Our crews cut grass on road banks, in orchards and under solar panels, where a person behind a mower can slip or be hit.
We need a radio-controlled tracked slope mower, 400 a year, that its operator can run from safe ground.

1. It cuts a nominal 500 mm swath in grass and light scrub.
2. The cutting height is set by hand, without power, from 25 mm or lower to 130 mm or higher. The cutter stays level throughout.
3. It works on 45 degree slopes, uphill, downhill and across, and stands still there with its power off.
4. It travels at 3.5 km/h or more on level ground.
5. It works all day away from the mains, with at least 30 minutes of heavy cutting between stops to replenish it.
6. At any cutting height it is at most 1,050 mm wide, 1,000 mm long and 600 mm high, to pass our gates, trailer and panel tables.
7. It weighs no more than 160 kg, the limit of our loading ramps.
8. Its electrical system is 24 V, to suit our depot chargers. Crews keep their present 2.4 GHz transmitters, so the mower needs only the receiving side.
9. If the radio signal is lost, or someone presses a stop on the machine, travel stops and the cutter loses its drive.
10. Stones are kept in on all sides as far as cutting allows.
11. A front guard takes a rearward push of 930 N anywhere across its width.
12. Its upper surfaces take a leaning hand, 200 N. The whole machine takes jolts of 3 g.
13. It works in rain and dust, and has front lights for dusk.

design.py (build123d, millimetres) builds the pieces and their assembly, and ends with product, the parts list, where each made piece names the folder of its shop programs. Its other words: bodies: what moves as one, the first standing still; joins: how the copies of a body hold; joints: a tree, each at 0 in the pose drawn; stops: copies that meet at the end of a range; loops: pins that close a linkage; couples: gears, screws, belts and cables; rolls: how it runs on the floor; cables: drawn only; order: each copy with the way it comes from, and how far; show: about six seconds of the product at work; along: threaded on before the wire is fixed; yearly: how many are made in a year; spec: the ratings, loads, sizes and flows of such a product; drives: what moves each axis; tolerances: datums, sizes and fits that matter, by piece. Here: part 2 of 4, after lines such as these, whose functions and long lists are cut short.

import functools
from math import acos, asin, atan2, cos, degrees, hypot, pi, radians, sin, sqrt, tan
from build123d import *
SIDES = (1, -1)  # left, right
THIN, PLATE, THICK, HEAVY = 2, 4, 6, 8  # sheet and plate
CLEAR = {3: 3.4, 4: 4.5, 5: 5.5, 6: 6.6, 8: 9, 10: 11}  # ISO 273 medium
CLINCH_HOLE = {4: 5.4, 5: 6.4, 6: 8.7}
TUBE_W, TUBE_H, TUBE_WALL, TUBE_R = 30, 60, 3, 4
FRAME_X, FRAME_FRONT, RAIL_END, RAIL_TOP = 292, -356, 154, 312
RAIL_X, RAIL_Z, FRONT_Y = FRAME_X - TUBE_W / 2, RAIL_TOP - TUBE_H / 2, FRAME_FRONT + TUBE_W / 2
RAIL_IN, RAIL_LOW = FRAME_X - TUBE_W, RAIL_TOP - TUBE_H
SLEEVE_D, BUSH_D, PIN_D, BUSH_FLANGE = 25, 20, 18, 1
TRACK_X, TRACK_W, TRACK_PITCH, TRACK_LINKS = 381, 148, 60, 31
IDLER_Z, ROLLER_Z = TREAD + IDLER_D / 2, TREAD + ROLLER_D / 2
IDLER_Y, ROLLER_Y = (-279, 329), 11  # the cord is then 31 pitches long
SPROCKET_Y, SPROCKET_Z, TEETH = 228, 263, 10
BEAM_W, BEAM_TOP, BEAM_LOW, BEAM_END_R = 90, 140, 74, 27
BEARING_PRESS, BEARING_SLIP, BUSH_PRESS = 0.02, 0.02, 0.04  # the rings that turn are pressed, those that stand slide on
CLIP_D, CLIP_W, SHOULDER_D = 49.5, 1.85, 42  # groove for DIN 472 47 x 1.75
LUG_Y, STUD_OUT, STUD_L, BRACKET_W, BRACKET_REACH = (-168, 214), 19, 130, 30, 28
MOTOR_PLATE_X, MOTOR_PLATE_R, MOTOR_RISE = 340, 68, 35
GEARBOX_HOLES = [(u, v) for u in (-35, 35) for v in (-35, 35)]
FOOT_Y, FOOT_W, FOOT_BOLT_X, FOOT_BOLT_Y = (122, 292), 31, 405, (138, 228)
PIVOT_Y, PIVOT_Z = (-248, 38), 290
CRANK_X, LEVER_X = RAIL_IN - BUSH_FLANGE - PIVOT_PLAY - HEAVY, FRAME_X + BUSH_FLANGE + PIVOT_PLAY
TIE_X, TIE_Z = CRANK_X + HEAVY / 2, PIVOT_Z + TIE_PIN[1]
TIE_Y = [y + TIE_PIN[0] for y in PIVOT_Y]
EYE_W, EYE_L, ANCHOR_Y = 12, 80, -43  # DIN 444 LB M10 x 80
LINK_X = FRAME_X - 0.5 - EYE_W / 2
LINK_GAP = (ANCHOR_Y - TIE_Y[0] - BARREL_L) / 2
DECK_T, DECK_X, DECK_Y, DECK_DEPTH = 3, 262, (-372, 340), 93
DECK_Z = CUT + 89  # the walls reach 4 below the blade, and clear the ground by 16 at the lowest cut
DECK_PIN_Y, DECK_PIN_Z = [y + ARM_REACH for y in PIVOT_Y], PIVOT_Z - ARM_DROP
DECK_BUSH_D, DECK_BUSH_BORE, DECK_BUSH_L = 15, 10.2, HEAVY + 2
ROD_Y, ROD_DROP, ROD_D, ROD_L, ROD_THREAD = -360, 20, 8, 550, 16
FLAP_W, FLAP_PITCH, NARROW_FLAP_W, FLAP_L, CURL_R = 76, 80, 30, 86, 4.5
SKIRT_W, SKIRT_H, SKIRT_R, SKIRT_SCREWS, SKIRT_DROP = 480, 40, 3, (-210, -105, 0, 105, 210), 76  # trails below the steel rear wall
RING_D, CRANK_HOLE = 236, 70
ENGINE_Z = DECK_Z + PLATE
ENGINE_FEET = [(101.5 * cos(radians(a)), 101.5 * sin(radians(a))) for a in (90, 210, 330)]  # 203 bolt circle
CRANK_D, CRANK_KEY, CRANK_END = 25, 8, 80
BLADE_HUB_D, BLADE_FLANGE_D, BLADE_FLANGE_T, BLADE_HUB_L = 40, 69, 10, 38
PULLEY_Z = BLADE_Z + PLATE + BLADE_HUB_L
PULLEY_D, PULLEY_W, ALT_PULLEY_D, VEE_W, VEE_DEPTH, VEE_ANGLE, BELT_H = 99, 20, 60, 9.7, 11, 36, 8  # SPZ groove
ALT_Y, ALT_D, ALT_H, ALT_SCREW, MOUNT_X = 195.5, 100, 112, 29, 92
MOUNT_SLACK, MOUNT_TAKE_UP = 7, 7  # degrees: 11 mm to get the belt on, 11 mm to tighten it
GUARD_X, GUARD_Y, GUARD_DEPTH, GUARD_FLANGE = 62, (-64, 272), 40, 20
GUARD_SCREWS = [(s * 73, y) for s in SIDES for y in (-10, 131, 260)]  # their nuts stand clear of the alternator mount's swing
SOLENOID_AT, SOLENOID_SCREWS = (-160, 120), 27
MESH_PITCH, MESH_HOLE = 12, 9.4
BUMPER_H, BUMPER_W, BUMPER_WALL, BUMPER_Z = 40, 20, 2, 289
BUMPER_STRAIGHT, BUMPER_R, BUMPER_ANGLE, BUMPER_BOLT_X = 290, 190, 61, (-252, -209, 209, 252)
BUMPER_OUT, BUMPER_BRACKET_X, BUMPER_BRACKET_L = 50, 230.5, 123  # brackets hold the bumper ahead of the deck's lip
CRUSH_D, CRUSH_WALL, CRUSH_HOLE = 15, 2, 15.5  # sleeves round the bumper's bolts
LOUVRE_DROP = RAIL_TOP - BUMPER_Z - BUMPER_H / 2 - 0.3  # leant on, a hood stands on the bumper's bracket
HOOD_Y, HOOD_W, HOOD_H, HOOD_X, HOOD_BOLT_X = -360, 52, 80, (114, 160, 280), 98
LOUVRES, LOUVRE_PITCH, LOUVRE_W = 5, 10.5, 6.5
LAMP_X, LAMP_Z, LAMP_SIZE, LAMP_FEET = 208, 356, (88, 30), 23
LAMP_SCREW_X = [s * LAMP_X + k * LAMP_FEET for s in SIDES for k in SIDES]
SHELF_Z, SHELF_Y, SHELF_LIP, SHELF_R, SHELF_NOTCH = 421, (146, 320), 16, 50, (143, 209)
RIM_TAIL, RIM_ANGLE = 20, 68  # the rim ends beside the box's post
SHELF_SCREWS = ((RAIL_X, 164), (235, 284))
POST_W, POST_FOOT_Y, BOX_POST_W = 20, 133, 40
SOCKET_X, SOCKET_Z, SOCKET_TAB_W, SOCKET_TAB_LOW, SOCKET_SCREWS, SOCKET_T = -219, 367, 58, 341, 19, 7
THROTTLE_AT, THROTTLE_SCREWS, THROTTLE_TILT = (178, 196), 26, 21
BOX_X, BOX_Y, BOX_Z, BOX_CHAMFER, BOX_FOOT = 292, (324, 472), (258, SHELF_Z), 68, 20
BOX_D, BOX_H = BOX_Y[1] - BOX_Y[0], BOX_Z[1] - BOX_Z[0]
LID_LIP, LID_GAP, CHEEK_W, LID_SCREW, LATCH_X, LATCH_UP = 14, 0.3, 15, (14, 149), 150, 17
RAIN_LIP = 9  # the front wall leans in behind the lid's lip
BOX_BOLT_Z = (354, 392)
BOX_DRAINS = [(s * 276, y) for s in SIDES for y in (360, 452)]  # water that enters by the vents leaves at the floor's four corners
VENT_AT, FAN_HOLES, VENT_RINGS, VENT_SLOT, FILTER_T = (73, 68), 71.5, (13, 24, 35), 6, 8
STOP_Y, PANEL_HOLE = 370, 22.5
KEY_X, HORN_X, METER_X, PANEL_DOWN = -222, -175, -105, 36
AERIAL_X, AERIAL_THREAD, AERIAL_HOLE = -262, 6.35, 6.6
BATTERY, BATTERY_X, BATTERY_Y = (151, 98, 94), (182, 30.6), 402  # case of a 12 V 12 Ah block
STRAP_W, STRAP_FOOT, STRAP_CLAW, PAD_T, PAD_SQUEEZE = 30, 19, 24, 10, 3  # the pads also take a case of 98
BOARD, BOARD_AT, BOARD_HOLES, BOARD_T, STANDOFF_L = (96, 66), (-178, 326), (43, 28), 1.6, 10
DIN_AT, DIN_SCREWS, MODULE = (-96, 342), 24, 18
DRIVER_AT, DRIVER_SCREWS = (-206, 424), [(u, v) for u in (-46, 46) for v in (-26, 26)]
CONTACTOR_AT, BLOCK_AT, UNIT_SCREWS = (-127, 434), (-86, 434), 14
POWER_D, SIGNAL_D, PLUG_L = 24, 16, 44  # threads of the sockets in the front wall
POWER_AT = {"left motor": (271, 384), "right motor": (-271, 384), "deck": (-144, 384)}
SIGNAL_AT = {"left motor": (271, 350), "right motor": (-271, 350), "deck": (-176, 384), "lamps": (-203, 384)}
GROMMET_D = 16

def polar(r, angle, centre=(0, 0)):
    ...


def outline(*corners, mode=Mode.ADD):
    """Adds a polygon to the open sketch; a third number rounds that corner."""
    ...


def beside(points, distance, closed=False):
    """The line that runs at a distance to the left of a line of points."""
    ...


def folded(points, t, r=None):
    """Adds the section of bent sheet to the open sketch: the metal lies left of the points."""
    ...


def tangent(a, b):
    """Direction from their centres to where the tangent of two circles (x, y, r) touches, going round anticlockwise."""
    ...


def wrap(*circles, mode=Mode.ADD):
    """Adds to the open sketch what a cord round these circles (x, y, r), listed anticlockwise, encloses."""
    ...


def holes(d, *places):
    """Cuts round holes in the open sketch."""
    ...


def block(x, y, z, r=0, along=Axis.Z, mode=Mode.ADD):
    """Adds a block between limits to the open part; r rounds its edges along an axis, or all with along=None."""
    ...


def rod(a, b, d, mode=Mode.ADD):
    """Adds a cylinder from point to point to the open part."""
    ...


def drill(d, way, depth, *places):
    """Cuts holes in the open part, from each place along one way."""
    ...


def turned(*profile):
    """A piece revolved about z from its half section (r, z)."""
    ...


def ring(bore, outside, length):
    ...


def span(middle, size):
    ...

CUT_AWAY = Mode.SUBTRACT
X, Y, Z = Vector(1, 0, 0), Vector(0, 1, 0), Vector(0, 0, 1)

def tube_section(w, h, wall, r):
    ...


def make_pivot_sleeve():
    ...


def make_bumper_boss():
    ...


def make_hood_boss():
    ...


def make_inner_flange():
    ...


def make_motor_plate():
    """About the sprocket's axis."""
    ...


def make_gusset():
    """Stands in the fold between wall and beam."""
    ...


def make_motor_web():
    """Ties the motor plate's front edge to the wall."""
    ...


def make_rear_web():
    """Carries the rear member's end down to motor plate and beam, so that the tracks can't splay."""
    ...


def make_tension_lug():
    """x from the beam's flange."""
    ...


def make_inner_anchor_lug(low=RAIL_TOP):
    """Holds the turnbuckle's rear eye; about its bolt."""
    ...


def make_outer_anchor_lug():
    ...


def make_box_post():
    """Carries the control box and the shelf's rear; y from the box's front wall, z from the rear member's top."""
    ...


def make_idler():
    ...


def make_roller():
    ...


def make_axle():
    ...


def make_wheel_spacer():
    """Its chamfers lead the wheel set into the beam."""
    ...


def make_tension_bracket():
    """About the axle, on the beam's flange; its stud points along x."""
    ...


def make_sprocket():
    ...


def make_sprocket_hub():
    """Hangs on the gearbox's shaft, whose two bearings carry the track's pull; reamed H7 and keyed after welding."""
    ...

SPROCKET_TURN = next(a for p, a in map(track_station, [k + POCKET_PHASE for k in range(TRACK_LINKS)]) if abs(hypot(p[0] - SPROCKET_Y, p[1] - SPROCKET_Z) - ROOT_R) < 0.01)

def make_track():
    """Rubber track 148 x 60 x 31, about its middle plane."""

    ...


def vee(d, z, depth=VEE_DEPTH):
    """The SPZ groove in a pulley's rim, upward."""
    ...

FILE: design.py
def make_belt():
    """XPZ 630, about the crankshaft in the grooves' middle plane."""
    pulleys = ((0, 0, PULLEY_D / 2), (0, ALT_Y, ALT_PULLEY_D / 2))
    with BuildPart() as belt:
        for (x, y, r), other in (pulleys, pulleys[::-1]):
            arrive, leave = tangent(other, (x, y, r)), tangent((x, y, r), other)
            for angle in (arrive, leave):
                with BuildSketch(Plane((x, y, 0), x_dir=polar(1, angle), z_dir=polar(1, angle - 90))):
                    outline(*vee(2 * r, 0, BELT_H))
                if angle == arrive:
                    revolve(axis=Axis((x, y, 0), Z), revolution_arc=(leave - arrive) % 360)
                else:
                    extrude(amount=sqrt(ALT_Y**2 - (r - other[2]) ** 2), dir=polar(1, angle + 90))
    return belt.part


ALT_SCREWS = [(u * ALT_SCREW, v * ALT_SCREW) for u in SIDES for v in SIDES]


def make_alternator_mount():
    """Swings about its left bolt; the slot in its arm tensions the belt."""
    slot = (180 - MOUNT_SLACK, 180 + MOUNT_TAKE_UP)
    with BuildPart() as mount:
        with BuildSketch():
            wrap((0, 0, 62), (MOUNT_X, 0, 14))
            wrap((0, 0, 40), *[(*polar(2 * MOUNT_X, a, (MOUNT_X, 0)), 13) for a in slot])
            holes(ALT_PULLEY_D + 4, (0, 0))
            holes(CLEAR[6], *ALT_SCREWS)
            holes(CLEAR[8], (MOUNT_X, 0))
            SlotArc(Edge.make_circle(2 * MOUNT_X, Plane((MOUNT_X, 0, 0)), *slot), CLEAR[8], mode=CUT_AWAY)
        extrude(amount=THICK)
    return mount.part


def make_alternator():
    r = ALT_D / 2
    with BuildPart() as case:
        add(turned((8.6, 0), (r, 0), (r, 26), (r - 2, 26), (r - 2, 72), (r, 72), (r, ALT_H - 10, 5), (r - 14, ALT_H), (18, ALT_H), (16, ALT_H + 5), (0, ALT_H + 5), (0, 40), (8.6, 40)))
        with Locations((0, 0, ALT_H - 8)), PolarLocations(r - 8, 18):
            Box(22, 5, 24, mode=CUT_AWAY)
        for x in (-22, 22):
            rod((x, 18, ALT_H), (x, 18, ALT_H + 12), 8)
        drill(6, Z, 14, *ALT_SCREWS)
    return case.part


def make_alternator_rotor():
    z = PULLEY_Z + PULLEY_W / 2 - DECK_Z - THICK
    return turned((0, z - 9), (ALT_PULLEY_D / 2, z - 9), *vee(ALT_PULLEY_D, z), (ALT_PULLEY_D / 2, z + 9), (8.5, z + 9), (8.5, 39.9), (0, 39.9))


def make_belt_guard():
    """Hangs under the deck; z from the deck's underside."""
    (front, rear), x, bend = GUARD_Y, GUARD_X, 2 * THIN
    with BuildPart() as guard:
        with BuildSketch(Plane.XZ.offset(bend - rear)):
            folded([(-x - GUARD_FLANGE, -THIN), (-x, -THIN), (-x, -GUARD_DEPTH), (x, -GUARD_DEPTH), (x, -THIN), (x + GUARD_FLANGE, -THIN)], THIN)
        extrude(amount=rear - front - 2 * bend)
        with BuildSketch(Plane.YZ):
            folded([(front, -2), (front, -GUARD_DEPTH), (rear, -GUARD_DEPTH), (rear, -2)], THIN)
        extrude(amount=x - bend, both=True)
        for s in SIDES:
            block((s * (x + 8), s * (x + GUARD_FLANGE)), (front, -30), (-THIN, 0), mode=CUT_AWAY)
        drill(BLADE_HUB_D + 8, Z, THIN, (0, 0, -GUARD_DEPTH))
        drill(CLEAR[5] + 1, -Z, THIN, *GUARD_SCREWS)
    return guard.part


def make_solenoid():
    with BuildPart() as solenoid:
        block((-12, 12), span(0, 2 * SOLENOID_SCREWS + 16), (0, 6), 5)
        rod((0, 0, 6), (0, 0, 56), 38)
        for x in (-10, 10):
            rod((x, 0, 56), (x, 0, 70), 9)
        drill(6, Z, 6, *[(0, s * SOLENOID_SCREWS, 0) for s in SIDES])
    return solenoid.part


# ---------------------------------------------------------------- engine, bought whole; about the crankshaft, on its feet

COVER_LOW, COVER_WALL, TANK_LOW = 163, 3, 140
COVER_PLAN = [(44, -229), (80, -206), (107, -150), (125, -80), (131, -20), (128, 40), (120, 82)]
COVER_TAIL = [(88, 74), (58, 92), (38, 126)]
ROOF_X = (0, 70, 140)
ROOF = [(-245, 218, 221, 188), (-169, 234, 264, 202), (-93, 400, 241, 247), (-17, 180, 345, 224), (59, 255, 302, 248), (135, 229, 303, 230)]  # control net of the crown
MESH = [(26, -174), (19, -147), (21, -110), (33, -70), (51, -24), (69, 22), (84, 40), (112, 38), (110, -15), (99, -80), (75, -133), (50, -161)]
SHIELD = [(0, -186), (40, -176), (82, -132), (107, -72), (118, -10), (119, 46)]
LEDGE = [(121, -30), (130, 66, 3), (108, 74)]
FILLER = (Vector(-88, 6, 40), Vector(-146, 0, 146))
DOME_AT, DOME_R = (-86, 25, -313), 603
FUEL_VALVE = (108, -98, 62)
BADGE_D, CAP_AT, STARTER_AT, HEAD_X, HEAD_Z = 92, (80, 130), (96, 158), 28, 96


def under_roof(down):
    """All that lies so far below the cover's crown."""
    grid = [[Vector(x, y, z - down) for x, z in zip((*(-x for x in ROOF_X[:0:-1]), *ROOF_X), (*heights[:0:-1], *heights))] for y, *heights in ROOF]
    return Solid.extrude(Face.make_bezier_surface(grid), (0, 0, -200))


def cover_plan(inset, z):
    """The cover's outline at a height, drawn in all round."""
    left = COVER_PLAN + COVER_TAIL
    ring_ = beside(left + [(-x, y) for x, y in left[::-1]], inset, closed=True)
    points, n = [Vector(*p, z) for p in ring_], len(COVER_PLAN)
    tail = points[n - 1 : len(points) - n + 1]
    return Face(Wire([Edge.make_spline(points[-n:] + points[:n]), *(Edge.make_line(a, b) for a, b in zip(tail, tail[1:]))]))


def inside(point, polygon):
    x, y = point
    return sum((a[1] > y) != (b[1] > y) and x < a[0] + (y - a[1]) * (b[0] - a[0]) / (b[1] - a[1]) for a, b in zip(polygon, polygon[1:] + polygon[:1])) % 2


def make_engine_cover():
    top = 290
    with BuildSketch() as vents:
        outline(*MESH)
        for r, start, end in ((54, 24, 68), (64, 30, 66), (54, -76, -58), (62, -77, -62), (70, -78, -66)):
            SlotArc(Edge.make_circle(r, start_angle=start, end_angle=end), 4)
        mirror(about=Plane.YZ)
        for y, w, length in ((-135, 16, 18), (-114, 14, 9), (-98, 14, 7), (-83, 14, 6), (-68, 14, 5), *((y, 26, 5) for y in range(60, 116, 11))):
            with Locations((0, y)):
                Rectangle(w, length)
    with BuildSketch() as seams:
        for line in (SHIELD, [(0, -222), (40, -217), (72, -192), (98, -130)]):
            both = [(-x, y) for x, y in line[:0:-1]] + line
            with BuildLine():
                a, b = Spline(*both), Spline(*beside(both, 2.5))
                Line(a @ 0, b @ 0)
                Line(a @ 1, b @ 1)
            make_face()
        Circle(BADGE_D / 2)
        with Locations((0, -162)):
            Ellipse(13, 15)
        outline((-10, -144), (10, -144), (13, -56), (-13, -56))  # channel under the middle row of vents
        outline((-17, 54), (17, 54), (17, 120), (-17, 120))
        for s in SIDES:  # creases on the nose's flanks
            outline((s * 50, -196), (s * 64, -192), (s * 104, -108))
    with BuildPart() as cover:
        loft([cover_plan(9, COVER_LOW), cover_plan(-5, top)], ruled=True)
        add(under_roof(0), mode=Mode.INTERSECT)
        with BuildSketch(Plane.XY.offset(COVER_LOW + 8)):
            outline(*LEDGE)
            mirror(about=Plane.YZ)
        extrude(amount=26)
        add(loft([cover_plan(9 + COVER_WALL, COVER_LOW), cover_plan(COVER_WALL - 5, top)], ruled=True, mode=Mode.PRIVATE) & under_roof(COVER_WALL + 2), mode=CUT_AWAY)
        skin = loft([cover_plan(9 + COVER_WALL / 2, COVER_LOW), cover_plan(COVER_WALL / 2 - 5, top)], ruled=True, mode=Mode.PRIVATE)
        add(Pos(0, 48, COVER_LOW + 54) * Box(280, 28, 30, mode=Mode.PRIVATE) - skin, mode=CUT_AWAY)  # a pocket in each flank
        add(extrude(seams.sketch, amount=top, mode=Mode.PRIVATE) - under_roof(1.2), mode=CUT_AWAY)
        add([*(Pos(x, -222, COVER_LOW + 21) * Box(10, 36, 18, mode=Mode.PRIVATE) for x in range(-36, 37, 18)),
             *(Pos(s * 102, -157, COVER_LOW + 20) * Box(46, 38, 20, mode=Mode.PRIVATE) for s in SIDES),
             extrude(Plane.XY.offset(COVER_LOW + 60) * vents.sketch, amount=60, mode=Mode.PRIVATE)], clean=False, mode=CUT_AWAY)
    return cover.part


def make_grille(s=1):
    """The domed honeycomb in each side of the cover."""
    cells = [(20 + i * MESH_PITCH * sqrt(3) / 2, -180 + (j + i % 2 / 2) * MESH_PITCH) for i in range(10) for j in range(20)]
    with BuildSketch() as openings:
        with Locations([p for p in cells if inside(p, beside(MESH, 1.5, closed=True))]):
            RegularPolygon(MESH_HOLE / 2, 6, major_radius=False)
        outline(*beside(MESH, 1.2, closed=True), mode=Mode.INTERSECT)
    with BuildPart() as grille:
        with BuildSketch(Plane.XY.offset(COVER_LOW)):
            outline(*MESH)
            add(openings.sketch, mode=CUT_AWAY)
        extrude(amount=130)
        with Locations(DOME_AT):
            Sphere(DOME_R, rotation=(90, 0, 0), mode=Mode.INTERSECT)
            Sphere(DOME_R - 2.5, rotation=(90, 0, 0), mode=CUT_AWAY)
        if s < 0:
            mirror(about=Plane.YZ, mode=Mode.REPLACE)
    return grille.part


def make_crankcase():
    """Sump, crankcase, finned cylinder and head."""
    with BuildPart() as case:
        rod((0, 0, 0), (0, 0, 18), RING_D - 8)
        block((-95, 95), (-92, 108), (18, TANK_LOW - 28), 45)
        rod((0, 0, -12), (0, 0, 0), 56)
        block(span(HEAD_X, 76), (-196, -90), span(HEAD_Z, 76), 14, Axis.Y)
        for y in range(-186, -96, 9):
            block(span(HEAD_X, 100), (y, y + 3), span(HEAD_Z, 98), 12, Axis.Y)
        block(span(HEAD_X, 98), (-200, -192), span(HEAD_Z, 98), 14, Axis.Y)
        rod((-70, -150, HEAD_Z), (90, -150, HEAD_Z), 30)  # exhaust and inlet ports
        rod(*FILLER, 24)
        rod((*STARTER_AT, 18), (*STARTER_AT, 30), 70)
        block((40, STARTER_AT[0] + 10), (70, STARTER_AT[1] - 20), (18, 30))
        drill(32.2, Z, 80, (0, 0, -12))
        drill(8, Z, 18, *ENGINE_FEET)
    return case.part


def make_fan_housing():
    """Fan housing, recoil starter's drum and the fuel tank behind them."""
    with BuildPart() as housing:
        with BuildSketch(Plane.XY.offset(TANK_LOW - 28)):
            Circle(100)
        extrude(amount=28)
        with BuildSketch(Plane.XY.offset(TANK_LOW)):
            outline((-104, -90, 30), (104, -90, 30), (118, 60, 60), (114, 156, 30), (-114, 156, 30), (-116, 60, 60))
        extrude(amount=COVER_LOW - TANK_LOW)
        for s in SIDES:
            with Locations(at((s * 110, 10, TANK_LOW + 12), s * X)):
                add(hexagon(10, 9))
        block((-40, 76), (-196, -85), (COVER_LOW - 16, COVER_LOW), 12)
        rod((0, -20, COVER_LOW), (0, -20, 236), 170)
        with BuildSketch(Plane.XY.offset(COVER_LOW)):
            outline((113, 88, 4), (113, 155, 30), (-113, 155, 30), (-113, 88, 4), (-89, 82), (-64, 98), (-44, 132), (44, 132), (64, 98), (89, 82))
        extrude(amount=58)
        rod((*CAP_AT, COVER_LOW), (*CAP_AT, 238), 40)
        block(span(HEAD_X, 100), (-200, -90), span(HEAD_Z, 98), mode=CUT_AWAY)
    return housing.part


def make_fuel_cap():
    with BuildPart() as cap:
        add(turned((0, 0), (28, 0), (28, 18, 5), (18, 22), (17, 20), (0, 20)))
        with PolarLocations(30, 8):
            Cylinder(5, 34, mode=CUT_AWAY)
        block((-12, 12), (-3, 3), (20, 22))
        add(Pos(Z=19) * ring(44, 47, 4), mode=CUT_AWAY)
    return cap.part


def make_starter_grip():
    with BuildPart() as grip:
        add(turned((0, 0), (9, 0), (7, 34), (0, 34)))
        block((-9, 9), (-32, 32), (30, 48), 6, None)
    return grip.part


def make_dipstick():
    with BuildPart() as cap:
        add(turned((0, 0), (22, 0), (22, 16, 4), (0, 18)))
        block((-4, 4), (-21, 21), (12, 32), 8, Axis.X)
    return cap.part


def make_silencer():
    """In its slotted guard."""
    x, y, z = (-166, -70), (-236, -85), (38, 146)
    with BuildPart() as guard:
        block(x, y, z, 10, None)
        for k in range(5):
            block(span(x[0] + 18 + 15 * k, 8), (y[0], y[0] + 4), (z[0] + 16, z[1] - 22), 3, Axis.Y, mode=CUT_AWAY)
            block(span(x[0] + 18 + 15 * k, 8), (y[0] + 26, y[1] - 16), (z[1] - 4, z[1]), 3, mode=CUT_AWAY)
            block((x[0], x[0] + 4), (y[0] + 16, y[1] - 16), span(z[0] + 22 + 16 * k, 8), 3, Axis.X, mode=CUT_AWAY)
        for k in range(3):
            block(span(x[0] + 24 + 24 * k, 14), (y[0], y[0] + 14), (z[1] - 10, z[1]), mode=CUT_AWAY)
        for rib in (-190, -140):
            block((x[0] + 12, x[1] - 12), span(rib, 4), (z[1] - 4, z[1]))
        block((-108, -60), (-96, -80), z, mode=CUT_AWAY)
    return guard.part


def make_air_cleaner():
    x, y, z = (90, 176), (-208, -98), (42, 160)
    with BuildPart() as box:
        block(x, y, z, 8, None)
        block((122, x[1]), (y[0], -40), z, 8, None)
        block((146, 148), (y[0], -40), (z[1] - 2, z[1]), mode=CUT_AWAY)
        for clip in (-178, -92):
            block((128, 144), span(clip, 24), (z[1], z[1] + 2.5))
    return box.part


def make_valve_cover():
    """z points forward from the cylinder head."""
    with BuildPart() as cover:
        block((-49, 49), (-49, 49), (0, 3), 14)
        with BuildSketch(Plane.XY.offset(3)):
            RectangleRounded(74, 86, 20)
        extrude(amount=20, taper=10)
        fillet(cover.edges().group_by(Axis.Z)[-1], 7)
        block((-21, 21), (-14, 14), (23, 24.2), 6)
        with Locations((0, 0, 3)), GridLocations(80, 78, 2, 2):
            with BuildSketch(*Locations((0, 0, 0)).locations):
                RegularPolygon(4, 6, major_radius=False)
            extrude(amount=6)
    return cover.part


def make_plug_cap():
    with BuildPart() as cap:
        rod((-22, -176, 122), (-36, -214, 122), 15)
        rod((-36, -214, 108), (-36, -214, 160), 19)
        block((-22, 0), (-200, -160), (100, 145), mode=CUT_AWAY)
    return cap.part


def make_starter_motor():
    with BuildPart() as motor:
        add(turned((0, 0), (31, 0), (31, 84), (33, 84), (33, 96, 4), (12, 98), (12, 102), (0, 102)))
        rod((16, 8, 96), (16, 8, 108), 12)
    return motor.part


def make_governor():
    """Throttle plate, governor lever and spring on the engine's left."""
    with BuildPart() as plate:
        block((95, 140), (-30, 40), (86, 89))
        block((137, 140), (-30, 40), (89, 112), 1, Axis.Y)
        block((134, 137), (-22, -10), (89, 182), 1, Axis.Y)
        rod((142, -14, 168), (142, -4, 108), 6)
        for k in range(8):  # the spring's coils
            rod((142, -13 + k, 162 - 6 * k), (142, -12.5 + k, 159 - 6 * k), 9)
        for y in (-20, 8):
            with Locations((112, y, 89)):
                add(hexagon(10, 5))
        rod((128, 22, 89), (128, 22, 104), 12)
        rod((134, -16, 176), (146, -16, 176), 10)
        rod((140, 30, 100), (152, 30, 100), 12)
    return plate.part


def make_fuel_valve():
    """On the carburettor."""
    return turned((0, 0), (6, 0), (6, 6), (10, 6), (10, 30, 2), (4, 30), (4, 34), (0, 34))


def make_crankshaft():
    end, shoulder, r = CRANK_END - ENGINE_Z, PULLEY_Z + PULLEY_W - ENGINE_Z, CRANK_D / 2 - 0.02
    with BuildPart() as shaft:
        add(turned((0, end + 32), (9.525 / 2, end + 32), (9.525 / 2, end), (r, end), (r, shoulder), (16, shoulder), (16, 67.9), (0, 67.9)))  # 3/8-24 UNF
        block((CRANK_D / 2 - 4, 20), span(0, CRANK_KEY), (end + 5, end + 50), mode=CUT_AWAY)
    return shaft.part


# ---------------------------------------------------------------- bumper, hoods, shelf


def make_bumper():
    """About the middle of its straight."""
    with BuildPart() as bumper:
        with BuildLine() as path:
            Line((-BUMPER_STRAIGHT, 0), (BUMPER_STRAIGHT, 0))
            CenterArc((BUMPER_STRAIGHT, BUMPER_R), BUMPER_R, -90, BUMPER_ANGLE)
            CenterArc((-BUMPER_STRAIGHT, BUMPER_R), BUMPER_R, -90, -BUMPER_ANGLE)
        sweep(Plane.YZ * tube_section(BUMPER_W, BUMPER_H, BUMPER_WALL, TUBE_R), path.wire())
        drill(CLEAR[10], Y, BUMPER_W, *[(x, -BUMPER_W / 2, 0) for x in BUMPER_BOLT_X])
        drill(CRUSH_HOLE, -Y, BUMPER_WALL, *[(x, BUMPER_W / 2, 0) for x in BUMPER_BOLT_X])
    return bumper.part


def make_crush_sleeve():
    """Carries a bolt's pull from the bumper's front wall to the frame."""
    return ring(CRUSH_D - 2 * CRUSH_WALL, CRUSH_D, BUMPER_W - BUMPER_WALL + BUMPER_OUT)


def make_bumper_bracket():
    """A length of tube along x, about its middle, between frame and bumper."""
    with BuildPart() as bracket:
        extrude(Plane.YZ * tube_section(BUMPER_OUT, BUMPER_H, TUBE_WALL, TUBE_R), amount=BUMPER_BRACKET_L / 2, both=True)
        drill(CRUSH_D + 0.2, Y, BUMPER_OUT, *[(x - BUMPER_BRACKET_X, -BUMPER_OUT / 2, 0) for x in BUMPER_BOLT_X[2:]])  # the sleeves are welded in
    return bracket.part


def make_tube_plug(w, h, wall):
    with BuildPart() as plug:
        block(span(0, w), span(0, h), (0, 2), TUBE_R)
        block(span(0, w - 2 * wall), span(0, h - 2 * wall), (-4, 0), TUBE_R - wall)
    return plug.part


def hood_line():
    """Top of strip and hoods, from right to left."""
    left = [(HOOD_X[0], THIN), (HOOD_X[1], HOOD_H), (HOOD_X[2], HOOD_H)]
    return [(-x, z) for x, z in left[::-1]] + left


def make_lamp_hood():
    """From the middle of its front edge, on the frame."""
    with BuildPart() as hood:
        with BuildSketch(Plane.XZ):
            folded(hood_line()[::-1], THIN)
        extrude(amount=-HOOD_W)
        drill(CLEAR[8], Z, THIN, *[(s * HOOD_BOLT_X, FRONT_Y - HOOD_Y, 0) for s in SIDES])
    return hood.part


def make_louvre():
    """The face of a lamp hood, (x, z) from the middle of the frame's top."""
    foot, knee, edge = HOOD_X
    with BuildPart() as face:
        with BuildSketch():
            outline((foot - 1, 0), (foot - 1, -LOUVRE_DROP, 1), (edge - 29.5, -LOUVRE_DROP, 2), (edge, HOOD_H - 29, 6), (edge, HOOD_H, 1), (knee, HOOD_H, 2 * THIN))
            for k in range(LOUVRES):
                a, b = knee - 21 + 7 * k, edge - 38 + 5 * k
                with Locations(((a + b) / 2, 13 + k * LOUVRE_PITCH)):
                    SlotOverall(b - a, LOUVRE_W, mode=CUT_AWAY)
        extrude(amount=THIN)
    return face.part


def make_lamp():
    """Small LED bar on its two feet."""
    z = LAMP_Z - RAIL_TOP
    with BuildPart() as lamp:
        block(span(0, LAMP_SIZE[0]), (-12, 20), span(z, LAMP_SIZE[1]), 5, Axis.Y)
        for s in SIDES:
            block(span(s * LAMP_FEET, 16), (-8, 8), (0, z), 3)
            drill(8, Z, 16, (s * LAMP_FEET, 0, 0))
    return lamp.part


def make_lamp_lens():
    with BuildPart() as lens:
        block(span(0, LAMP_SIZE[0] - 6), (-2, 0), span(0, LAMP_SIZE[1] - 6), 3, Axis.Y)
        for k in range(6):
            rod((13 * k - 32.5, -2, 0), (13 * k - 32.5, -4, 0), 11)
    return lens.part


def make_shelf():
    """From the middle of its front edge, on its top."""
    depth, (notch, notch_y), bend = SHELF_Y[1] - SHELF_Y[0], SHELF_NOTCH, 2 * THIN
    notch_y, edge, tab = notch_y - SHELF_Y[0], FRAME_X - bend, span(SOCKET_X, SOCKET_TAB_W)
    with BuildPart() as shelf:
        with BuildSketch():
            left = [(notch, notch_y, 10), (notch, bend), (edge, bend), (edge, depth - SHELF_R - RIM_TAIL), (FRAME_X - THIN, depth - SHELF_R - RIM_TAIL), (FRAME_X - THIN, depth, SHELF_R)]
            outline(*left, *[(-p[0], *p[1:]) for p in left[::-1]])
        extrude(amount=-THIN)
        for s in SIDES:
            with BuildSketch(Plane.YZ.offset(s * notch)):
                folded([(2 * bend, 0), (0, 0), (0, -SHELF_LIP)], THIN)
            extrude(amount=s * (edge - notch))
            with BuildSketch(Plane.XZ.offset(-bend)):
                folded([(s * (edge - bend), 0), (s * FRAME_X, 0), (s * FRAME_X, -SHELF_LIP)][::-s], THIN)
            extrude(amount=bend + SHELF_R + RIM_TAIL + 1 - depth)
        with BuildSketch(Plane.XZ):
            outline((tab[0], -bend), (tab[0], SOCKET_TAB_LOW - SHELF_Z, 6), (tab[1], SOCKET_TAB_LOW - SHELF_Z, 6), (tab[1], -bend))
            with Locations((SOCKET_X, SOCKET_Z - SHELF_Z)):
                RectangleRounded(25, 21, 2, mode=CUT_AWAY)
            holes(CLEAR[3], *[(SOCKET_X + s * SOCKET_SCREWS, SOCKET_Z - SHELF_Z) for s in SIDES])
        extrude(amount=-THIN)
        drill(CLEAR[6], -Z, THIN, *[(s * x, y - SHELF_Y[0]) for x, y in SHELF_SCREWS for s in SIDES])
        drill(CLEAR[4], -Z, THIN, *[(THROTTLE_AT[0], THROTTLE_AT[1] - SHELF_Y[0] + s * THROTTLE_SCREWS) for s in SIDES])
        block(span(THROTTLE_AT[0], 17), span(THROTTLE_AT[1] - SHELF_Y[0], 41), (-THIN, 0), 1, mode=CUT_AWAY)
    return shelf.part


def make_shelf_rim():
    """Carries the shelf's lip round a rear corner; about the corner's centre and the lip's middle."""
    with BuildPart() as rim:
        with BuildSketch():
            with BuildLine():
                Polyline((SHELF_R, 0), (SHELF_R, -RIM_TAIL), (SHELF_R + THIN, -RIM_TAIL), (SHELF_R + THIN, 0))
                for r in (SHELF_R, SHELF_R + THIN):
                    CenterArc((0, 0), r, 0, RIM_ANGLE)
                Line(polar(SHELF_R, RIM_ANGLE), polar(SHELF_R + THIN, RIM_ANGLE))
            make_face()
        extrude(amount=SHELF_LIP / 2, both=True)
    return rim.part


POST_Y = SHELF_Y[0] + THIN + 1


def make_shelf_post():
    """About its foot's screw, on the rail."""
    y, top, screw = POST_Y - POST_FOOT_Y, SHELF_Z - THIN - RAIL_TOP, SHELF_SCREWS[0][1] - POST_FOOT_Y
    with BuildPart() as post:
        with BuildSketch(Plane.YZ):
            folded([(-10, 0), (y + DECK_T, 0), (y + DECK_T, top - DECK_T), (screw + 10, top - DECK_T)], DECK_T)
        extrude(amount=POST_W / 2, both=True)
        drill(CLEAR[8], Z, DECK_T, (0, 0, 0))
        drill(CLEAR[6], Z, DECK_T, (0, screw, top - DECK_T))
    return post.part


THROTTLE_PIVOT, THROTTLE_SLOT = (-10, -24), 18


def make_throttle_housing():
    """About the middle of its plate, on the shelf."""
    with BuildPart() as housing:
        block((-15, 15), (-33, 33), (0, 3), 3)
        block((-6, 6), (-21, 21), (3, 4.5), 4)
        block((-8, 8), (-20, 20), (-40, 0))
        block((-2, 2), (-THROTTLE_SLOT, THROTTLE_SLOT), (-34, 4.5), mode=CUT_AWAY)
        rod((-2.1, *THROTTLE_PIVOT), (2.1, *THROTTLE_PIVOT), 6)
        drill(CLEAR[4], Z, 3, *[(0, s * THROTTLE_SCREWS, 0) for s in SIDES])
    return housing.part


def make_throttle_lever():
    with BuildPart() as lever:
        block((-2, 2), (-3, 3), (0, 62))
        rod((-2, 0, 0), (2, 0, 0), 14)
        drill(6, X, 4, (-2, 0, 0))
    return lever.part


def make_throttle_grip():
    with BuildPart() as grip:
        with Locations(at((0, 0, 84), X)):
            add(turned((0, -24), (9, -24, 7), (13, 0, 60), (9, 24, 7), (0, 24)))
        for x in (-17, -12, -7, 7, 12, 17):
            block(span(x, 2.5), (-14, 14), (68, 79), mode=CUT_AWAY)
        add(turned((0, 62), (4.5, 62), (5.5, 80), (0, 80)))
    return grip.part


def make_charge_socket():
    """On the front of the shelf's tab; z points forward."""
    with BuildPart() as socket:
        with BuildSketch():
            wrap((-SOCKET_SCREWS, 0, 5), (0, -1, 14), (SOCKET_SCREWS, 0, 5), (0, 1, 14))
        extrude(amount=SOCKET_T)
        block((-15, 15), (-13, 13), (SOCKET_T, 13), 4)
        block((-10, 10), (11, 17), (0, 11), 2, Axis.X)
        block((-12, 12), (-10, 10), (-22, 0), 2)
        drill(3, Z, SOCKET_T, *[(s * SOCKET_SCREWS, 0, 0) for s in SIDES])
    return socket.part


# ---------------------------------------------------------------- control box; from the middle of its lower front edge

TRAY_X, TRAY_REAR, WALL_TOP = BOX_X - THIN, BOX_D - THIN - LID_GAP, BOX_H - LID_LIP - 1
LID_X = BOX_X + LID_GAP
LID_LINE = [(BOX_D, 0), (BOX_D, BOX_H - BOX_CHAMFER), (BOX_D - BOX_CHAMFER, BOX_H), (0, BOX_H), (0, BOX_H - LID_LIP)]
PANEL_Y, PANEL_Z = polar(PANEL_DOWN, -45, (BOX_Y[1] - BOX_CHAMFER, BOX_Z[1]))
PANEL_OUT = (Y + Z).normalized()
FLOOR_Z, INNER_Y = BOX_Z[0] + THIN, BOX_Y[0] + THIN
STRAP_X = (BATTERY_X[1] - BATTERY[0] / 2 - 0.4, BATTERY_X[0] + BATTERY[0] / 2 + 0.4)
STRAP_SCREW_X = (STRAP_X[0] - 13, STRAP_X[1] + 13)
BOARD_SCREWS = [(BOARD_AT[0] + u * BOARD_HOLES[0], BOARD_AT[1] + v * BOARD_HOLES[1]) for u in SIDES for v in SIDES]
FLOOR_SCREWS = [(DRIVER_AT[0] + u, DRIVER_AT[1] + v) for u, v in DRIVER_SCREWS] + [(x, y + s * UNIT_SCREWS) for x, y in (CONTACTOR_AT, BLOCK_AT) for s in SIDES]
FAN_SCREWS = [(VENT_AT[0] + u * FAN_HOLES / 2, VENT_AT[1] + v * FAN_HOLES / 2) for u in SIDES for v in SIDES]


def make_box_tray():
    def wall(*places):
        return [(x, 0, z - BOX_Z[0]) for x, z in places]

    def floor(*places):
        return [(x, y - BOX_Y[0], 0) for x, y in places]

    kink = WALL_TOP - 2.5
    with BuildPart() as tray:
        with BuildSketch(Plane.YZ):
            folded([(RAIN_LIP, kink + RAIN_LIP), (0, kink), (0, BOX_FOOT), (BOX_FOOT, 0), (TRAY_REAR, 0), (TRAY_REAR, 28)], THIN)
        extrude(amount=TRAY_X, both=True)
        drill(CLINCH_HOLE[6], Y, THIN, *wall(*[(s * SHELF_SCREWS[1][0], z) for s in SIDES for z in BOX_BOLT_Z]))
        drill(POWER_D + 0.5, Y, THIN, *wall(*POWER_AT.values()))
        drill(SIGNAL_D + 0.5, Y, THIN, *wall(*SIGNAL_AT.values()))
        drill(4.2, Y, THIN, *wall(*BOARD_SCREWS))
        drill(CLINCH_HOLE[4], Y, THIN, *wall(*[(DIN_AT[0] + s * DIN_SCREWS, DIN_AT[1]) for s in SIDES]))
        drill(CLINCH_HOLE[5], Z, THIN, *floor(*[(x, BATTERY_Y) for x in STRAP_SCREW_X]))
        drill(CLEAR[4], Z, THIN, *floor(*FLOOR_SCREWS))
        drill(CLEAR[6], Z, THIN, *floor(*BOX_DRAINS))
        drill(CLINCH_HOLE[5], -Y, THIN, *[(s * LATCH_X, TRAY_REAR, LATCH_UP) for s in SIDES])
    return tray.part


def make_box_end():
    """(y, z), with the round vent."""
    top = beside(LID_LINE, THIN + LID_GAP)
    with BuildPart() as end:
        with BuildSketch():
            outline((0, WALL_TOP), (0, BOX_FOOT, 2 * THIN), (BOX_FOOT, 0, 2 * THIN), (*top[0], 2 * THIN), (*top[1], 3), (*top[2], 3), (*top[3], 3), (top[4][0], WALL_TOP))
            for r in VENT_RINGS:
                gap = degrees((VENT_SLOT + 4) / 2 / r)
                for a in (90, 210, 330):
                    SlotArc(Edge.make_circle(r, Plane((*VENT_AT, 0)), a + gap, a + 120 - gap), VENT_SLOT, mode=CUT_AWAY)
            holes(CLEAR[4], *FAN_SCREWS)
            holes(CLINCH_HOLE[5], LID_SCREW)
        extrude(amount=THIN)
    return end.part

def make_box_lid():
    def panel(x):
        return Vector(x, PANEL_Y - BOX_Y[0], PANEL_Z - BOX_Z[0])

    with BuildPart() as lid:
        with BuildSketch(Plane.YZ):
            folded(LID_LINE, THIN)
        extrude(amount=LID_X, both=True)
        drill(PANEL_HOLE, -Z, THIN, (0, STOP_Y - BOX_Y[0], BOX_H))
        drill(PANEL_HOLE, -PANEL_OUT, THIN, panel(KEY_X), panel(HORN_X))
        drill(AERIAL_HOLE, -PANEL_OUT, THIN, panel(AERIAL_X))
        with BuildSketch(Plane(panel(METER_X), x_dir=X, z_dir=PANEL_OUT)):
            RectangleRounded(46, 27, 1)
        extrude(amount=-THIN, mode=CUT_AWAY)
        drill(CLEAR[5] + 1, -Y, THIN, *[(s * LATCH_X, BOX_D, LATCH_UP) for s in SIDES])
    return lid.part


def make_lid_cheek():
    """The band that closes each end of the lid; (y, z)."""
    inner, ear = beside(LID_LINE[:4], CHEEK_W), BOX_H - 24
    with BuildPart() as cheek:
        with BuildSketch():
            outline(LID_LINE[0], *[(*p, 2 * THIN) for p in LID_LINE[1:4]], (0, ear, 8), (24, ear, 8), (32, inner[3][1], 4), (*inner[2], 2), (*inner[1], 2), (*inner[0], 3))
            holes(CLEAR[5], LID_SCREW)
        extrude(amount=THIN)
    return cheek.part


def make_battery_strap():
    """From the floor of the box, under the strap's middle."""
    half, top, claw = (STRAP_X[1] - STRAP_X[0]) / 2 + THIN, BATTERY[2] + PAD_T - PAD_SQUEEZE, BATTERY[1] / 2 + 0.4
    with BuildPart() as strap:
        with BuildSketch(Plane.XZ):
            folded([(-half - STRAP_FOOT, 0), (THIN - half, 0), (THIN - half, top), (half - THIN, top), (half - THIN, 0), (half + STRAP_FOOT, 0)], THIN)
        extrude(amount=STRAP_W / 2, both=True)
        for x in BATTERY_X:
            with BuildSketch(Plane.YZ.offset(x - sum(STRAP_X) / 2)):
                folded([(-claw, top - STRAP_CLAW), (-claw, top), (claw, top), (claw, top - STRAP_CLAW)], THIN)
            extrude(amount=STRAP_W / 2, both=True)
        drill(CLEAR[5], Z, THIN, *[(x - sum(STRAP_X) / 2, 0, 0) for x in STRAP_SCREW_X])
    return strap.part


def make_control_board():
    with BuildPart() as board:
        with BuildSketch():
            RectangleRounded(*BOARD, 2)
            holes(3.2, *[(u * BOARD_HOLES[0], v * BOARD_HOLES[1]) for u in SIDES for v in SIDES])
        extrude(amount=BOARD_T)
    return board.part


def make_battery():
    with BuildPart() as battery:
        block(span(0, BATTERY[0]), span(0, BATTERY[1]), (0, BATTERY[2]), 4)
        for s in SIDES:
            block(span(s * 58, 12), (24, 36), (BATTERY[2], BATTERY[2] + 6), 2)
    return battery.part


def make_battery_pad():
    with BuildPart() as pad:
        block(span(0, 120), span(0, STRAP_W - 4), (0, PAD_T))
    return pad.part


def make_din_rail():
    """EN 60715 top hat 35 x 7.5, along x on z = 0."""
    with BuildPart() as rail:
        with BuildSketch(Plane.YZ):
            outline(*(line := [(-17.5, 6.5), (-13.5, 6.5), (-13.5, 0), (13.5, 0), (13.5, 6.5), (17.5, 6.5)]), *beside(line, 1)[::-1])
        extrude(amount=DIN_SCREWS + 7, both=True)
        drill(CLEAR[4], Z, 1, *[(s * DIN_SCREWS, 0, 0) for s in SIDES])
    return rail.part


def make_breaker():
    """One module on the rail."""
    with BuildPart() as breaker:
        block((-8.9, 8.9), (-40, 40), (4.5, 50))
        block((-8.9, 8.9), (-22, 22), (50, 66), 2, Axis.X)
        block((-6, 6), (0, 8), (66, 74), 1, Axis.X)
        block((-9, 9), (-17.5, 17.5), (6.5, 7.5), mode=CUT_AWAY)
        block((-9, 9), (-16, 16), (0, 7), mode=CUT_AWAY)
    return breaker.part


def make_driver():
    with BuildPart() as driver:
        block((-54, 54), (-36, 36), (0, 14), 3)
        block((-38, 38), (-34, 34), (14, 40), 2)
        for s in SIDES:
            for y in (-21, -7, 7, 21):
                block(span(s * 46, 12), span(y, 11), (14, 24))
        drill(4, Z, 9, *DRIVER_SCREWS)
    return driver.part


def make_contactor():
    with BuildPart() as contactor:
        block((-21, 21), (-24, 24), (0, 50), 4)
        for y in (-13, 13):
            rod((6, y, 50), (6, y, 62), 12)
            block((-15, -9), span(y / 2, 4), (50, 58))
        drill(4, Z, 9, *[(0, s * UNIT_SCREWS) for s in SIDES])
    return contactor.part


def make_terminal_block():
    with BuildPart() as terminals:
        block((-16, 16), (-30, 30), (0, 32), 2)
        drill(5, -Z, 6, *[(x, y, 32) for x in (-8, 8) for y in (-21, -7, 7, 21)])
        drill(4, Z, 9, *[(0, s * UNIT_SCREWS) for s in SIDES])
    return terminals.part


def make_fan(depth=25, blades=7):
    """80 mm frame, or with no blades the filter of the same size."""
    with BuildPart() as fan:
        block((-40, 40), (-40, 40), (0, depth), 4)
        drill(76, Z, depth, (0, 0, 0))
        rod((0, 0, 0), (0, 0, depth), 32 if blades else 10)
        with Locations((0, 0, 1.5)), PolarLocations(21, 4):
            Box(36, 3, 3)
        if blades:
            with Locations((0, 0, 14)), PolarLocations(25, blades):
                Box(22, 18, 1.5, rotation=(50, 0, 0))
        drill(4, Z, depth, *[(u * FAN_HOLES / 2, v * FAN_HOLES / 2) for u in SIDES for v in SIDES])
    return fan.part


def make_receiver():
    with BuildPart() as receiver:
        block((-24, 24), (-14, 14), (0, 14), 2)
    return receiver.part


def make_aerial():
    """Stub on a 1/4-36 bulkhead thread; z = 0 on the lid."""
    return turned((0, -10), (AERIAL_THREAD / 2, -10), (AERIAL_THREAD / 2, 0), (7, 0), (7, 5), (5.5, 7), (5, 20, 3), (0, 20))


def make_aerial_nut():
    return panel_nut(AERIAL_THREAD, 9.5, 3)


def make_grommet():
    r = GROMMET_D / 2
    return turned((5.5, -2), (r + 1, -2), (r + 1, 0), (r, 0), (r, TUBE_WALL), (r + 2.5, TUBE_WALL), (r + 2.5, TUBE_WALL + 2), (5.5, TUBE_WALL + 2))


def make_panel_socket(d):
    """Round IP67 socket, from the outside of the wall; its shroud has a key for the plug."""
    with BuildPart() as socket:
        add(turned((0, -15), (d / 2 - 2, -15), (d / 2 - 2, -9), (d / 2, -9), (d / 2, 0), (d / 2 + 2.5, 0), (d / 2 + 2.5, 3), (d / 2 - 1, 3), (d / 2 - 1, 13), (d / 2 - 3, 13), (d / 2 - 3, 5), (0, 5)))
        block((d / 2 - 4.5, d / 2 - 2), span(0, 2), (5, 12))
    return socket.part


def make_panel_plug(d):
    with BuildPart() as plug:
        add(turned((d / 2 - 1, 4), (d / 2 + 2, 4), (d / 2 + 2, 18), (d / 2, 19), (d / 2, PLUG_L - 10), (d / 2 - 3, PLUG_L), (0, PLUG_L), (0, 13), (d / 2 - 1, 13)))
        with Locations((0, 0, 11)), PolarLocations(d / 2 + 2.4, 12):
            Cylinder(1.2, 14, mode=CUT_AWAY)
    return plug.part


def panel_nut(d, flats, height):
    with BuildPart() as nut:
        add(hexagon(flats, height))
        drill(d, Z, height, (0, 0, 0))
    return nut.part


def make_stop_body():
    """22 mm panel mounting; z = 0 on the lid."""
    return turned((0, -14), (11, -14), (11, 1), (18, 1), (14, 10), (6.1, 10), (6.1, -6), (0, -6))


def make_stop_head():
    return turned((0, -2), (6, -2), (6, 14), (15, 14), (18, 17), (18, 23, 3), (0, 25))


def make_contact_block():
    """Screws onto a 22 mm switch from behind the panel."""
    with BuildPart() as contacts:
        block((-18, 18), (-15, 15), (-40, 0), 2)
        drill(22, -Z, 14, (0, 0, 0))
    return contacts.part


def make_key_switch():
    with BuildPart() as switch:
        add(turned((0, -14), (11, -14), (11, 0), (15, 0), (15, 12), (11, 16), (0, 16)))
        block((-2, 2), (-11, 11), (16, 38), 7, Axis.X)
    return switch.part


def make_push_button():
    return turned((0, -14), (11, -14), (11, 0), (14, 0), (14, 14), (11, 14), (11, 20, 2), (0, 20))


def make_meter():
    with BuildPart() as meter:
        block((-24.5, 24.5), (-15, 15), (0, 2), 1)
        block((-23, 23), (-13.5, 13.5), (-18, 0), 1)
    return meter.part


# ---------------------------------------------------------------- standard fasteners

HEX = {4: (7, 2.8, 3.2, 5), 5: (8, 3.5, 4.7, 6.2), 6: (10, 4, 5.2, 7), 8: (13, 5.3, 6.8, 9.2), 9.525: (14.3, 6, 0, 0), 10: (16, 6.4, 8.4, 11.4), 12: (18, 7.5, 10.8, 14.4)}  # across flats, head, nut, lock nut
WASHER = {5: (5.3, 10, 1), 6: (6.4, 12, 1.6), 8: (8.4, 16, 1.6), 10: (10.5, 20, 2), 12: (13, 24, 2.5)}
SPRING_WASHER_T = 2.2
TRUSS = {5: (11.5, 3.1), 6: (14, 3.7)}  # JIS B 1111
PAN = {3: (5.6, 2.4), 4: (8, 3.1), 5: (9.5, 3.7), 6: (12, 4.6)}


def hexagon(flats, height):
    corner = flats / sqrt(3)
    edge = (corner - flats / 2) * 0.8
    with BuildPart() as prism:
        with BuildSketch():
            RegularPolygon(flats / 2, 6, major_radius=False)
        extrude(amount=height)
        add(turned((0, 0), (corner + 0.1, 0), (corner + 0.1, height - edge), (flats / 2 - 0.1, height), (0, height)), mode=Mode.INTERSECT)
    return prism.part


@functools.cache
def make_bolt(d, length):
    with BuildPart() as bolt:
        add(hexagon(*HEX[d][:2]))
        rod((0, 0, 0), (0, 0, -length), d)
    return bolt.part


@functools.cache
def make_screw(d, length, truss=False):
    """Pan or truss head with a cross recess."""
    head, height = (TRUSS if truss else PAN)[d]
    with BuildPart() as screw:
        add(turned((0, -length), (d / 2, -length), (d / 2, 0), (head / 2, 0), (head / 2, height, height * (0.9 if truss else 0.6)), (0, height)))
        with Locations((0, 0, height)), PolarLocations(0, 2, angular_range=180):
            Box(head / 2, d / 5, height, mode=CUT_AWAY)
    return screw.part


@functools.cache
def make_button_screw(d, length):
    """ISO 7380."""
    head, height = 1.75 * d, 0.55 * d
    with BuildPart() as screw:
        add(turned((0, -length), (d / 2, -length), (d / 2, 0), (head / 2, 0), (head / 2, height, height * 0.85), (0, height)))
        with BuildSketch(Plane.XY.offset(height)):
            RegularPolygon(d / 3, 6, major_radius=False)
        extrude(amount=-d / 3, mode=CUT_AWAY)
    return screw.part


@functools.cache
def make_nut(d, height=None, lock=False):
    flats, _, plain, locking = HEX[d]
    with BuildPart() as nut:
        add(hexagon(flats, height or plain))
        if lock:
            add(turned((0, plain), (flats * 0.47, plain), (flats * 0.4, locking), (0, locking)))
        drill(d, Z, locking, (0, 0, 0))
    return nut.part


@functools.cache
def make_washer(d):
    return ring(*WASHER[d])


@functools.cache
def make_clinch_nut(d):
    body, height = {4: (7.9, 2), 5: (8.7, 2), 6: (11, 4)}[d]
    return turned((d / 2, -0.9), (CLINCH_HOLE[d] / 2, -0.9), (CLINCH_HOLE[d] / 2, 0), (body / 2, 0), (body / 2, height), (d / 2, height))


def make_bush():
    """Flanged dry bush 18 x 20 x 12."""
    r = (BUSH_D + BUSH_PRESS) / 2
    return turned((PIN_D / 2, -11), (r, -11), (r, 0), (13, 0), (13, BUSH_FLANGE), (PIN_D / 2, BUSH_FLANGE))


def make_circlip():
    with BuildPart() as clip:
        add(ring(43, CLIP_D, 1.75))
        block((0, 30), (-6, 6), (0, 2), mode=CUT_AWAY)
    return clip.part


def make_spring_washer():
    """DIN 127 B 10, pressed flat."""
    with BuildPart() as washer:
        add(ring(10.2, 18.1, SPRING_WASHER_T))
        block((0, 10), (-0.5, 0.5), (0, SPRING_WASHER_T), mode=CUT_AWAY)
    return washer.part


def make_clevis_pin():
    return turned((0, -25), (4.5, -25), (5, -24.5), (5, -21.55), (4, -21.55), (4, -20.5), (5, -20.5), (5, 0), (7, 0), (7, 2), (0, 2))


def make_e_clip():
    with BuildPart() as clip:
        add(ring(8, 16, 1))
        block((0, 9), (-3.4, 3.4), (0, 1), mode=CUT_AWAY)
    return clip.part


# ---------------------------------------------------------------- places


def at(point, z=Z, x=None):
    """A piece's origin at a point, with its z and x along these ways."""
    z = Vector(z)
    return Location(Plane(Vector(point), x_dir=x or (Y if abs(z.X) > 0.9 else X), z_dir=z))


def upright(s, x, t, y=0, z=0):
    """A plate of thickness t that is drawn in (y, z), with its inner face at x on that side."""
    return at((x if s > 0 else -x - t, y, z), X, Y)


def seats(places, out=0):
    """On each face (point, outward way), so far out from it: for screws and washers."""
    return [at(Vector(p) + n * out, n) for p, n in places]


def behind(places, depth):
    """Facing the other way, so far behind each face: for nuts."""
    return [at(Vector(p) - n * depth, -n) for p, n in places]


WHEELS = [(s, y, IDLER_Z) for s in SIDES for y in IDLER_Y] + [(s, ROLLER_Y, ROLLER_Z) for s in SIDES]
WHEEL_AT = [at((s * TRACK_X, y, z), s * X) for s, y, z in WHEELS]
AXLE_ENDS = [(Vector(s * (TRACK_X + e * BEAM_W / 2), y, z), s * e * X) for s, y, z in WHEELS for e in SIDES]
TENSIONERS = [(p, n, Y if p.Y < 0 else -Y) for p, n in AXLE_ENDS[:8]]
AXLE_BOLTS = [(p + n * PLATE, n) for p, n in AXLE_ENDS[:8]] + AXLE_ENDS[8:]
LUGS = [(Vector(p.X, LUG_Y[p.Y > 0], p.Z), n, way) for p, n, way in TENSIONERS]
STUD_NUTS = [(p + n * STUD_OUT + way * (k * HEAVY / 2), way * k) for p, n, way in LUGS for k in (-1, 1)]
GEARBOX_AT = [at((s * MOTOR_PLATE_X, SPROCKET_Y, SPROCKET_Z), s * X, s * Y) for s in SIDES]
GEARBOX_BOLTS = [((s * (MOTOR_PLATE_X + THICK), SPROCKET_Y + u, SPROCKET_Z + v), s * X) for s in SIDES for u, v in GEARBOX_HOLES]
FOOT_BOLTS = [((s * FOOT_BOLT_X, y, BEAM_TOP + THICK), Z) for s in SIDES for y in FOOT_BOLT_Y]
PIVOTS = [(s, y) for y in PIVOT_Y for s in SIDES]
PIVOT_NUTS = [((s * CRANK_X, y, PIVOT_Z), -s * X) for s, y in PIVOTS]
LINK_BOLTS = [((s * (TIE_X - 10), TIE_Y[0], TIE_Z), -s * X) for s in SIDES]
ANCHOR_X = LINK_X - EYE_W / 2 - 0.5 - THICK
ANCHOR_BOLTS = [((s * ANCHOR_X, ANCHOR_Y, TIE_Z), -s * X) for s in SIDES]
CLEVISES = [(Vector(s * TIE_X, y, TIE_Z), way) for s in SIDES for y, way in zip(TIE_Y, (Y, -Y))]
CLEVIS_PINS = [((s * (TIE_X + 10), TIE_Y[1], TIE_Z), s * X) for s in SIDES]
BARREL_ENDS = [((s * LINK_X, y, TIE_Z), way) for s in SIDES for y, way in ((ANCHOR_Y - LINK_GAP, Y), (TIE_Y[0] + LINK_GAP, -Y))]
DECK_UNDER = DECK_Z - DECK_T
ENGINE_AT = Pos(Z=ENGINE_Z)
ENGINE_BOLTS = [((*p, DECK_UNDER), -Z) for p in ENGINE_FEET]
MOUNT_BOLTS = [((s * MOUNT_X, ALT_Y, DECK_Z + THICK), Z) for s in SIDES]
ALT_BOLTS = [((u, ALT_Y + v, DECK_Z), -Z) for u, v in ALT_SCREWS]
GUARD_BOLTS = [((*p, DECK_UNDER - THIN), -Z) for p in GUARD_SCREWS]
SOLENOID_BOLTS = [((SOLENOID_AT[0], SOLENOID_AT[1] + s * SOLENOID_SCREWS, DECK_UNDER), -Z) for s in SIDES]
SKIRT_BOLTS = [((x, DECK_Y[1] + PLATE + DECK_T, DECK_Z - SKIRT_DROP), Y) for x in SKIRT_SCREWS]
DECK_BOLTS = [((s * (CRANK_X - DECK_BUSH_L), y, DECK_PIN_Z), -s * X) for y in DECK_PIN_Y for s in SIDES]
ROD_Z = DECK_Z - ROD_DROP
ROD_NUTS = [((s * DECK_X, ROD_Y, ROD_Z), s * X) for s in SIDES]
FLAP_X = [DECK_X - DECK_T - 4 - FLAP_W / 2 - k * FLAP_PITCH for k in range(6)]
FLAP_X.append(FLAP_X[-1] - FLAP_PITCH + (FLAP_W - NARROW_FLAP_W) / 2)
HANGER_X = [x - FLAP_PITCH / 2 for x in FLAP_X[1:4:2]]
FLAP_HANG = -8  # degrees, to their centre of mass
BUMPER_Y = FRAME_FRONT - BUMPER_OUT - BUMPER_W / 2
BUMPER_BOLTS = [((x, FRAME_FRONT - BUMPER_OUT - BUMPER_W, BUMPER_Z), -Y) for x in BUMPER_BOLT_X]
BUMPER_END, BUMPER_WAY = polar(BUMPER_R, BUMPER_ANGLE - 90, (BUMPER_STRAIGHT, BUMPER_Y + BUMPER_R)), polar(1, BUMPER_ANGLE)
HOOD_BOLTS = [((s * HOOD_BOLT_X, FRONT_Y, RAIL_TOP + THIN), Z) for s in SIDES]
LAMP_BOLTS = [((x, FRONT_Y, RAIL_LOW), -Z) for x in LAMP_SCREW_X]
POST_BOLTS = [((s * RAIL_X, POST_FOOT_Y, RAIL_TOP + DECK_T), Z) for s in SIDES]
BOLT_SLEEVES = [(x, FRONT_Y) for x in LAMP_SCREW_X] + [(s * RAIL_X, POST_FOOT_Y) for s in SIDES]
SHELF_BOLTS = [((s * x, y, SHELF_Z), Z) for x, y in SHELF_SCREWS for s in SIDES]
THROTTLE_BOLTS = [((THROTTLE_AT[0], THROTTLE_AT[1] + s * THROTTLE_SCREWS, SHELF_Z + 3), Z) for s in SIDES]
THROTTLE_AXIS = (THROTTLE_AT[0], THROTTLE_AT[1] + THROTTLE_PIVOT[0], SHELF_Z + THROTTLE_PIVOT[1])
SOCKET_BOLTS = [((SOCKET_X + s * SOCKET_SCREWS, SHELF_Y[0] + THIN, SOCKET_Z), Y) for s in SIDES]
BOX_AT = Pos(0, BOX_Y[0], BOX_Z[0])
BOX_BOLTS = [((s * SHELF_SCREWS[1][0], BOX_Y[0] - PLATE, z), -Y) for s in SIDES for z in BOX_BOLT_Z]
CHEEK_SCREWS = [((s * (LID_X + THIN), BOX_Y[0] + LID_SCREW[0], BOX_Z[0] + LID_SCREW[1]), s * X) for s in SIDES]
LID_SCREWS = CHEEK_SCREWS + [((s * LATCH_X, BOX_Y[1], BOX_Z[0] + LATCH_UP), Y) for s in SIDES]
VENT_SCREWS = [((s * BOX_X, BOX_Y[0] + y, BOX_Z[0] + z), s * X) for s in SIDES for y, z in FAN_SCREWS]
VENTS = [at((s * TRAY_X, BOX_Y[0] + VENT_AT[0], BOX_Z[0] + VENT_AT[1]), -s * X) for s in SIDES]
STRAP_SCREWS = [((x, BATTERY_Y, FLOOR_Z + THIN), Z) for x in STRAP_SCREW_X]
RAIL_SCREWS = [((DIN_AT[0] + s * DIN_SCREWS, INNER_Y + 1, DIN_AT[1]), Y) for s in SIDES]
POWER_SOCKETS, SIGNAL_SOCKETS = ([((x, BOX_Y[0], z), -Y) for x, z in places.values()] for places in (POWER_AT, SIGNAL_AT))
AERIAL = [((AERIAL_X, PANEL_Y, PANEL_Z), PANEL_OUT)]
MAIN_X, CONTROL_X, ENGINE_X = (DIN_AT[0] + k * MODULE for k in (1, 0, -1))
STANDOFFS = [((x, BOX_Y[0], z), Y) for x, z in BOARD_SCREWS]
UNIT_BOLTS = [((*p, BOX_Z[0]), -Z) for p in FLOOR_SCREWS]
PANEL = [((0, STOP_Y, BOX_Z[1]), Z), ((KEY_X, PANEL_Y, PANEL_Z), PANEL_OUT), ((HORN_X, PANEL_Y, PANEL_Z), PANEL_OUT)]
GRIP_FOOT = Vector(-76, 108, ENGINE_Z + COVER_LOW + 58)
FILLER_TOP, FILLER_WAY = FILLER[1] + Z * ENGINE_Z, (FILLER[1] - FILLER[0]).normalized()


def on_sprocket(s, x):
    return at((s * x, SPROCKET_Y, SPROCKET_Z), s * X, (0, *polar(1, SPROCKET_TURN)))


if __name__ == "__main__":
    sleeve, boss, inner_flange, motor_plate, gusset, motor_web = make_pivot_sleeve(), make_bumper_boss(), make_inner_flange(), make_motor_plate(), make_gusset(), make_motor_web()
    lug, anchor_lug, outer_lug, box_post, bush, rail_plug = make_tension_lug(), make_inner_anchor_lug(), make_outer_anchor_lug(), make_box_post(), make_bush(), make_tube_plug(TUBE_W, TUBE_H, TUBE_WALL)
    idler, roller, axle, spacer, circlip, bracket = make_idler(), make_roller(), make_axle(), make_wheel_spacer(), make_circlip(), make_tension_bracket()
    wheel_inner, wheel_outer, roller_washer, rear_web, hood_boss = ring(20, 28.6, 14), ring(28.7, 47, 14), ring(10.5, 30, 2.5), make_rear_web(), make_hood_boss()
    stud, track, sprocket, hub, end_washer = turned((0, -STUD_L), (5, -STUD_L), (5, 0), (0, 0)), make_track(), make_sprocket(), make_sprocket_hub(), ring(8.4, 30, 3)
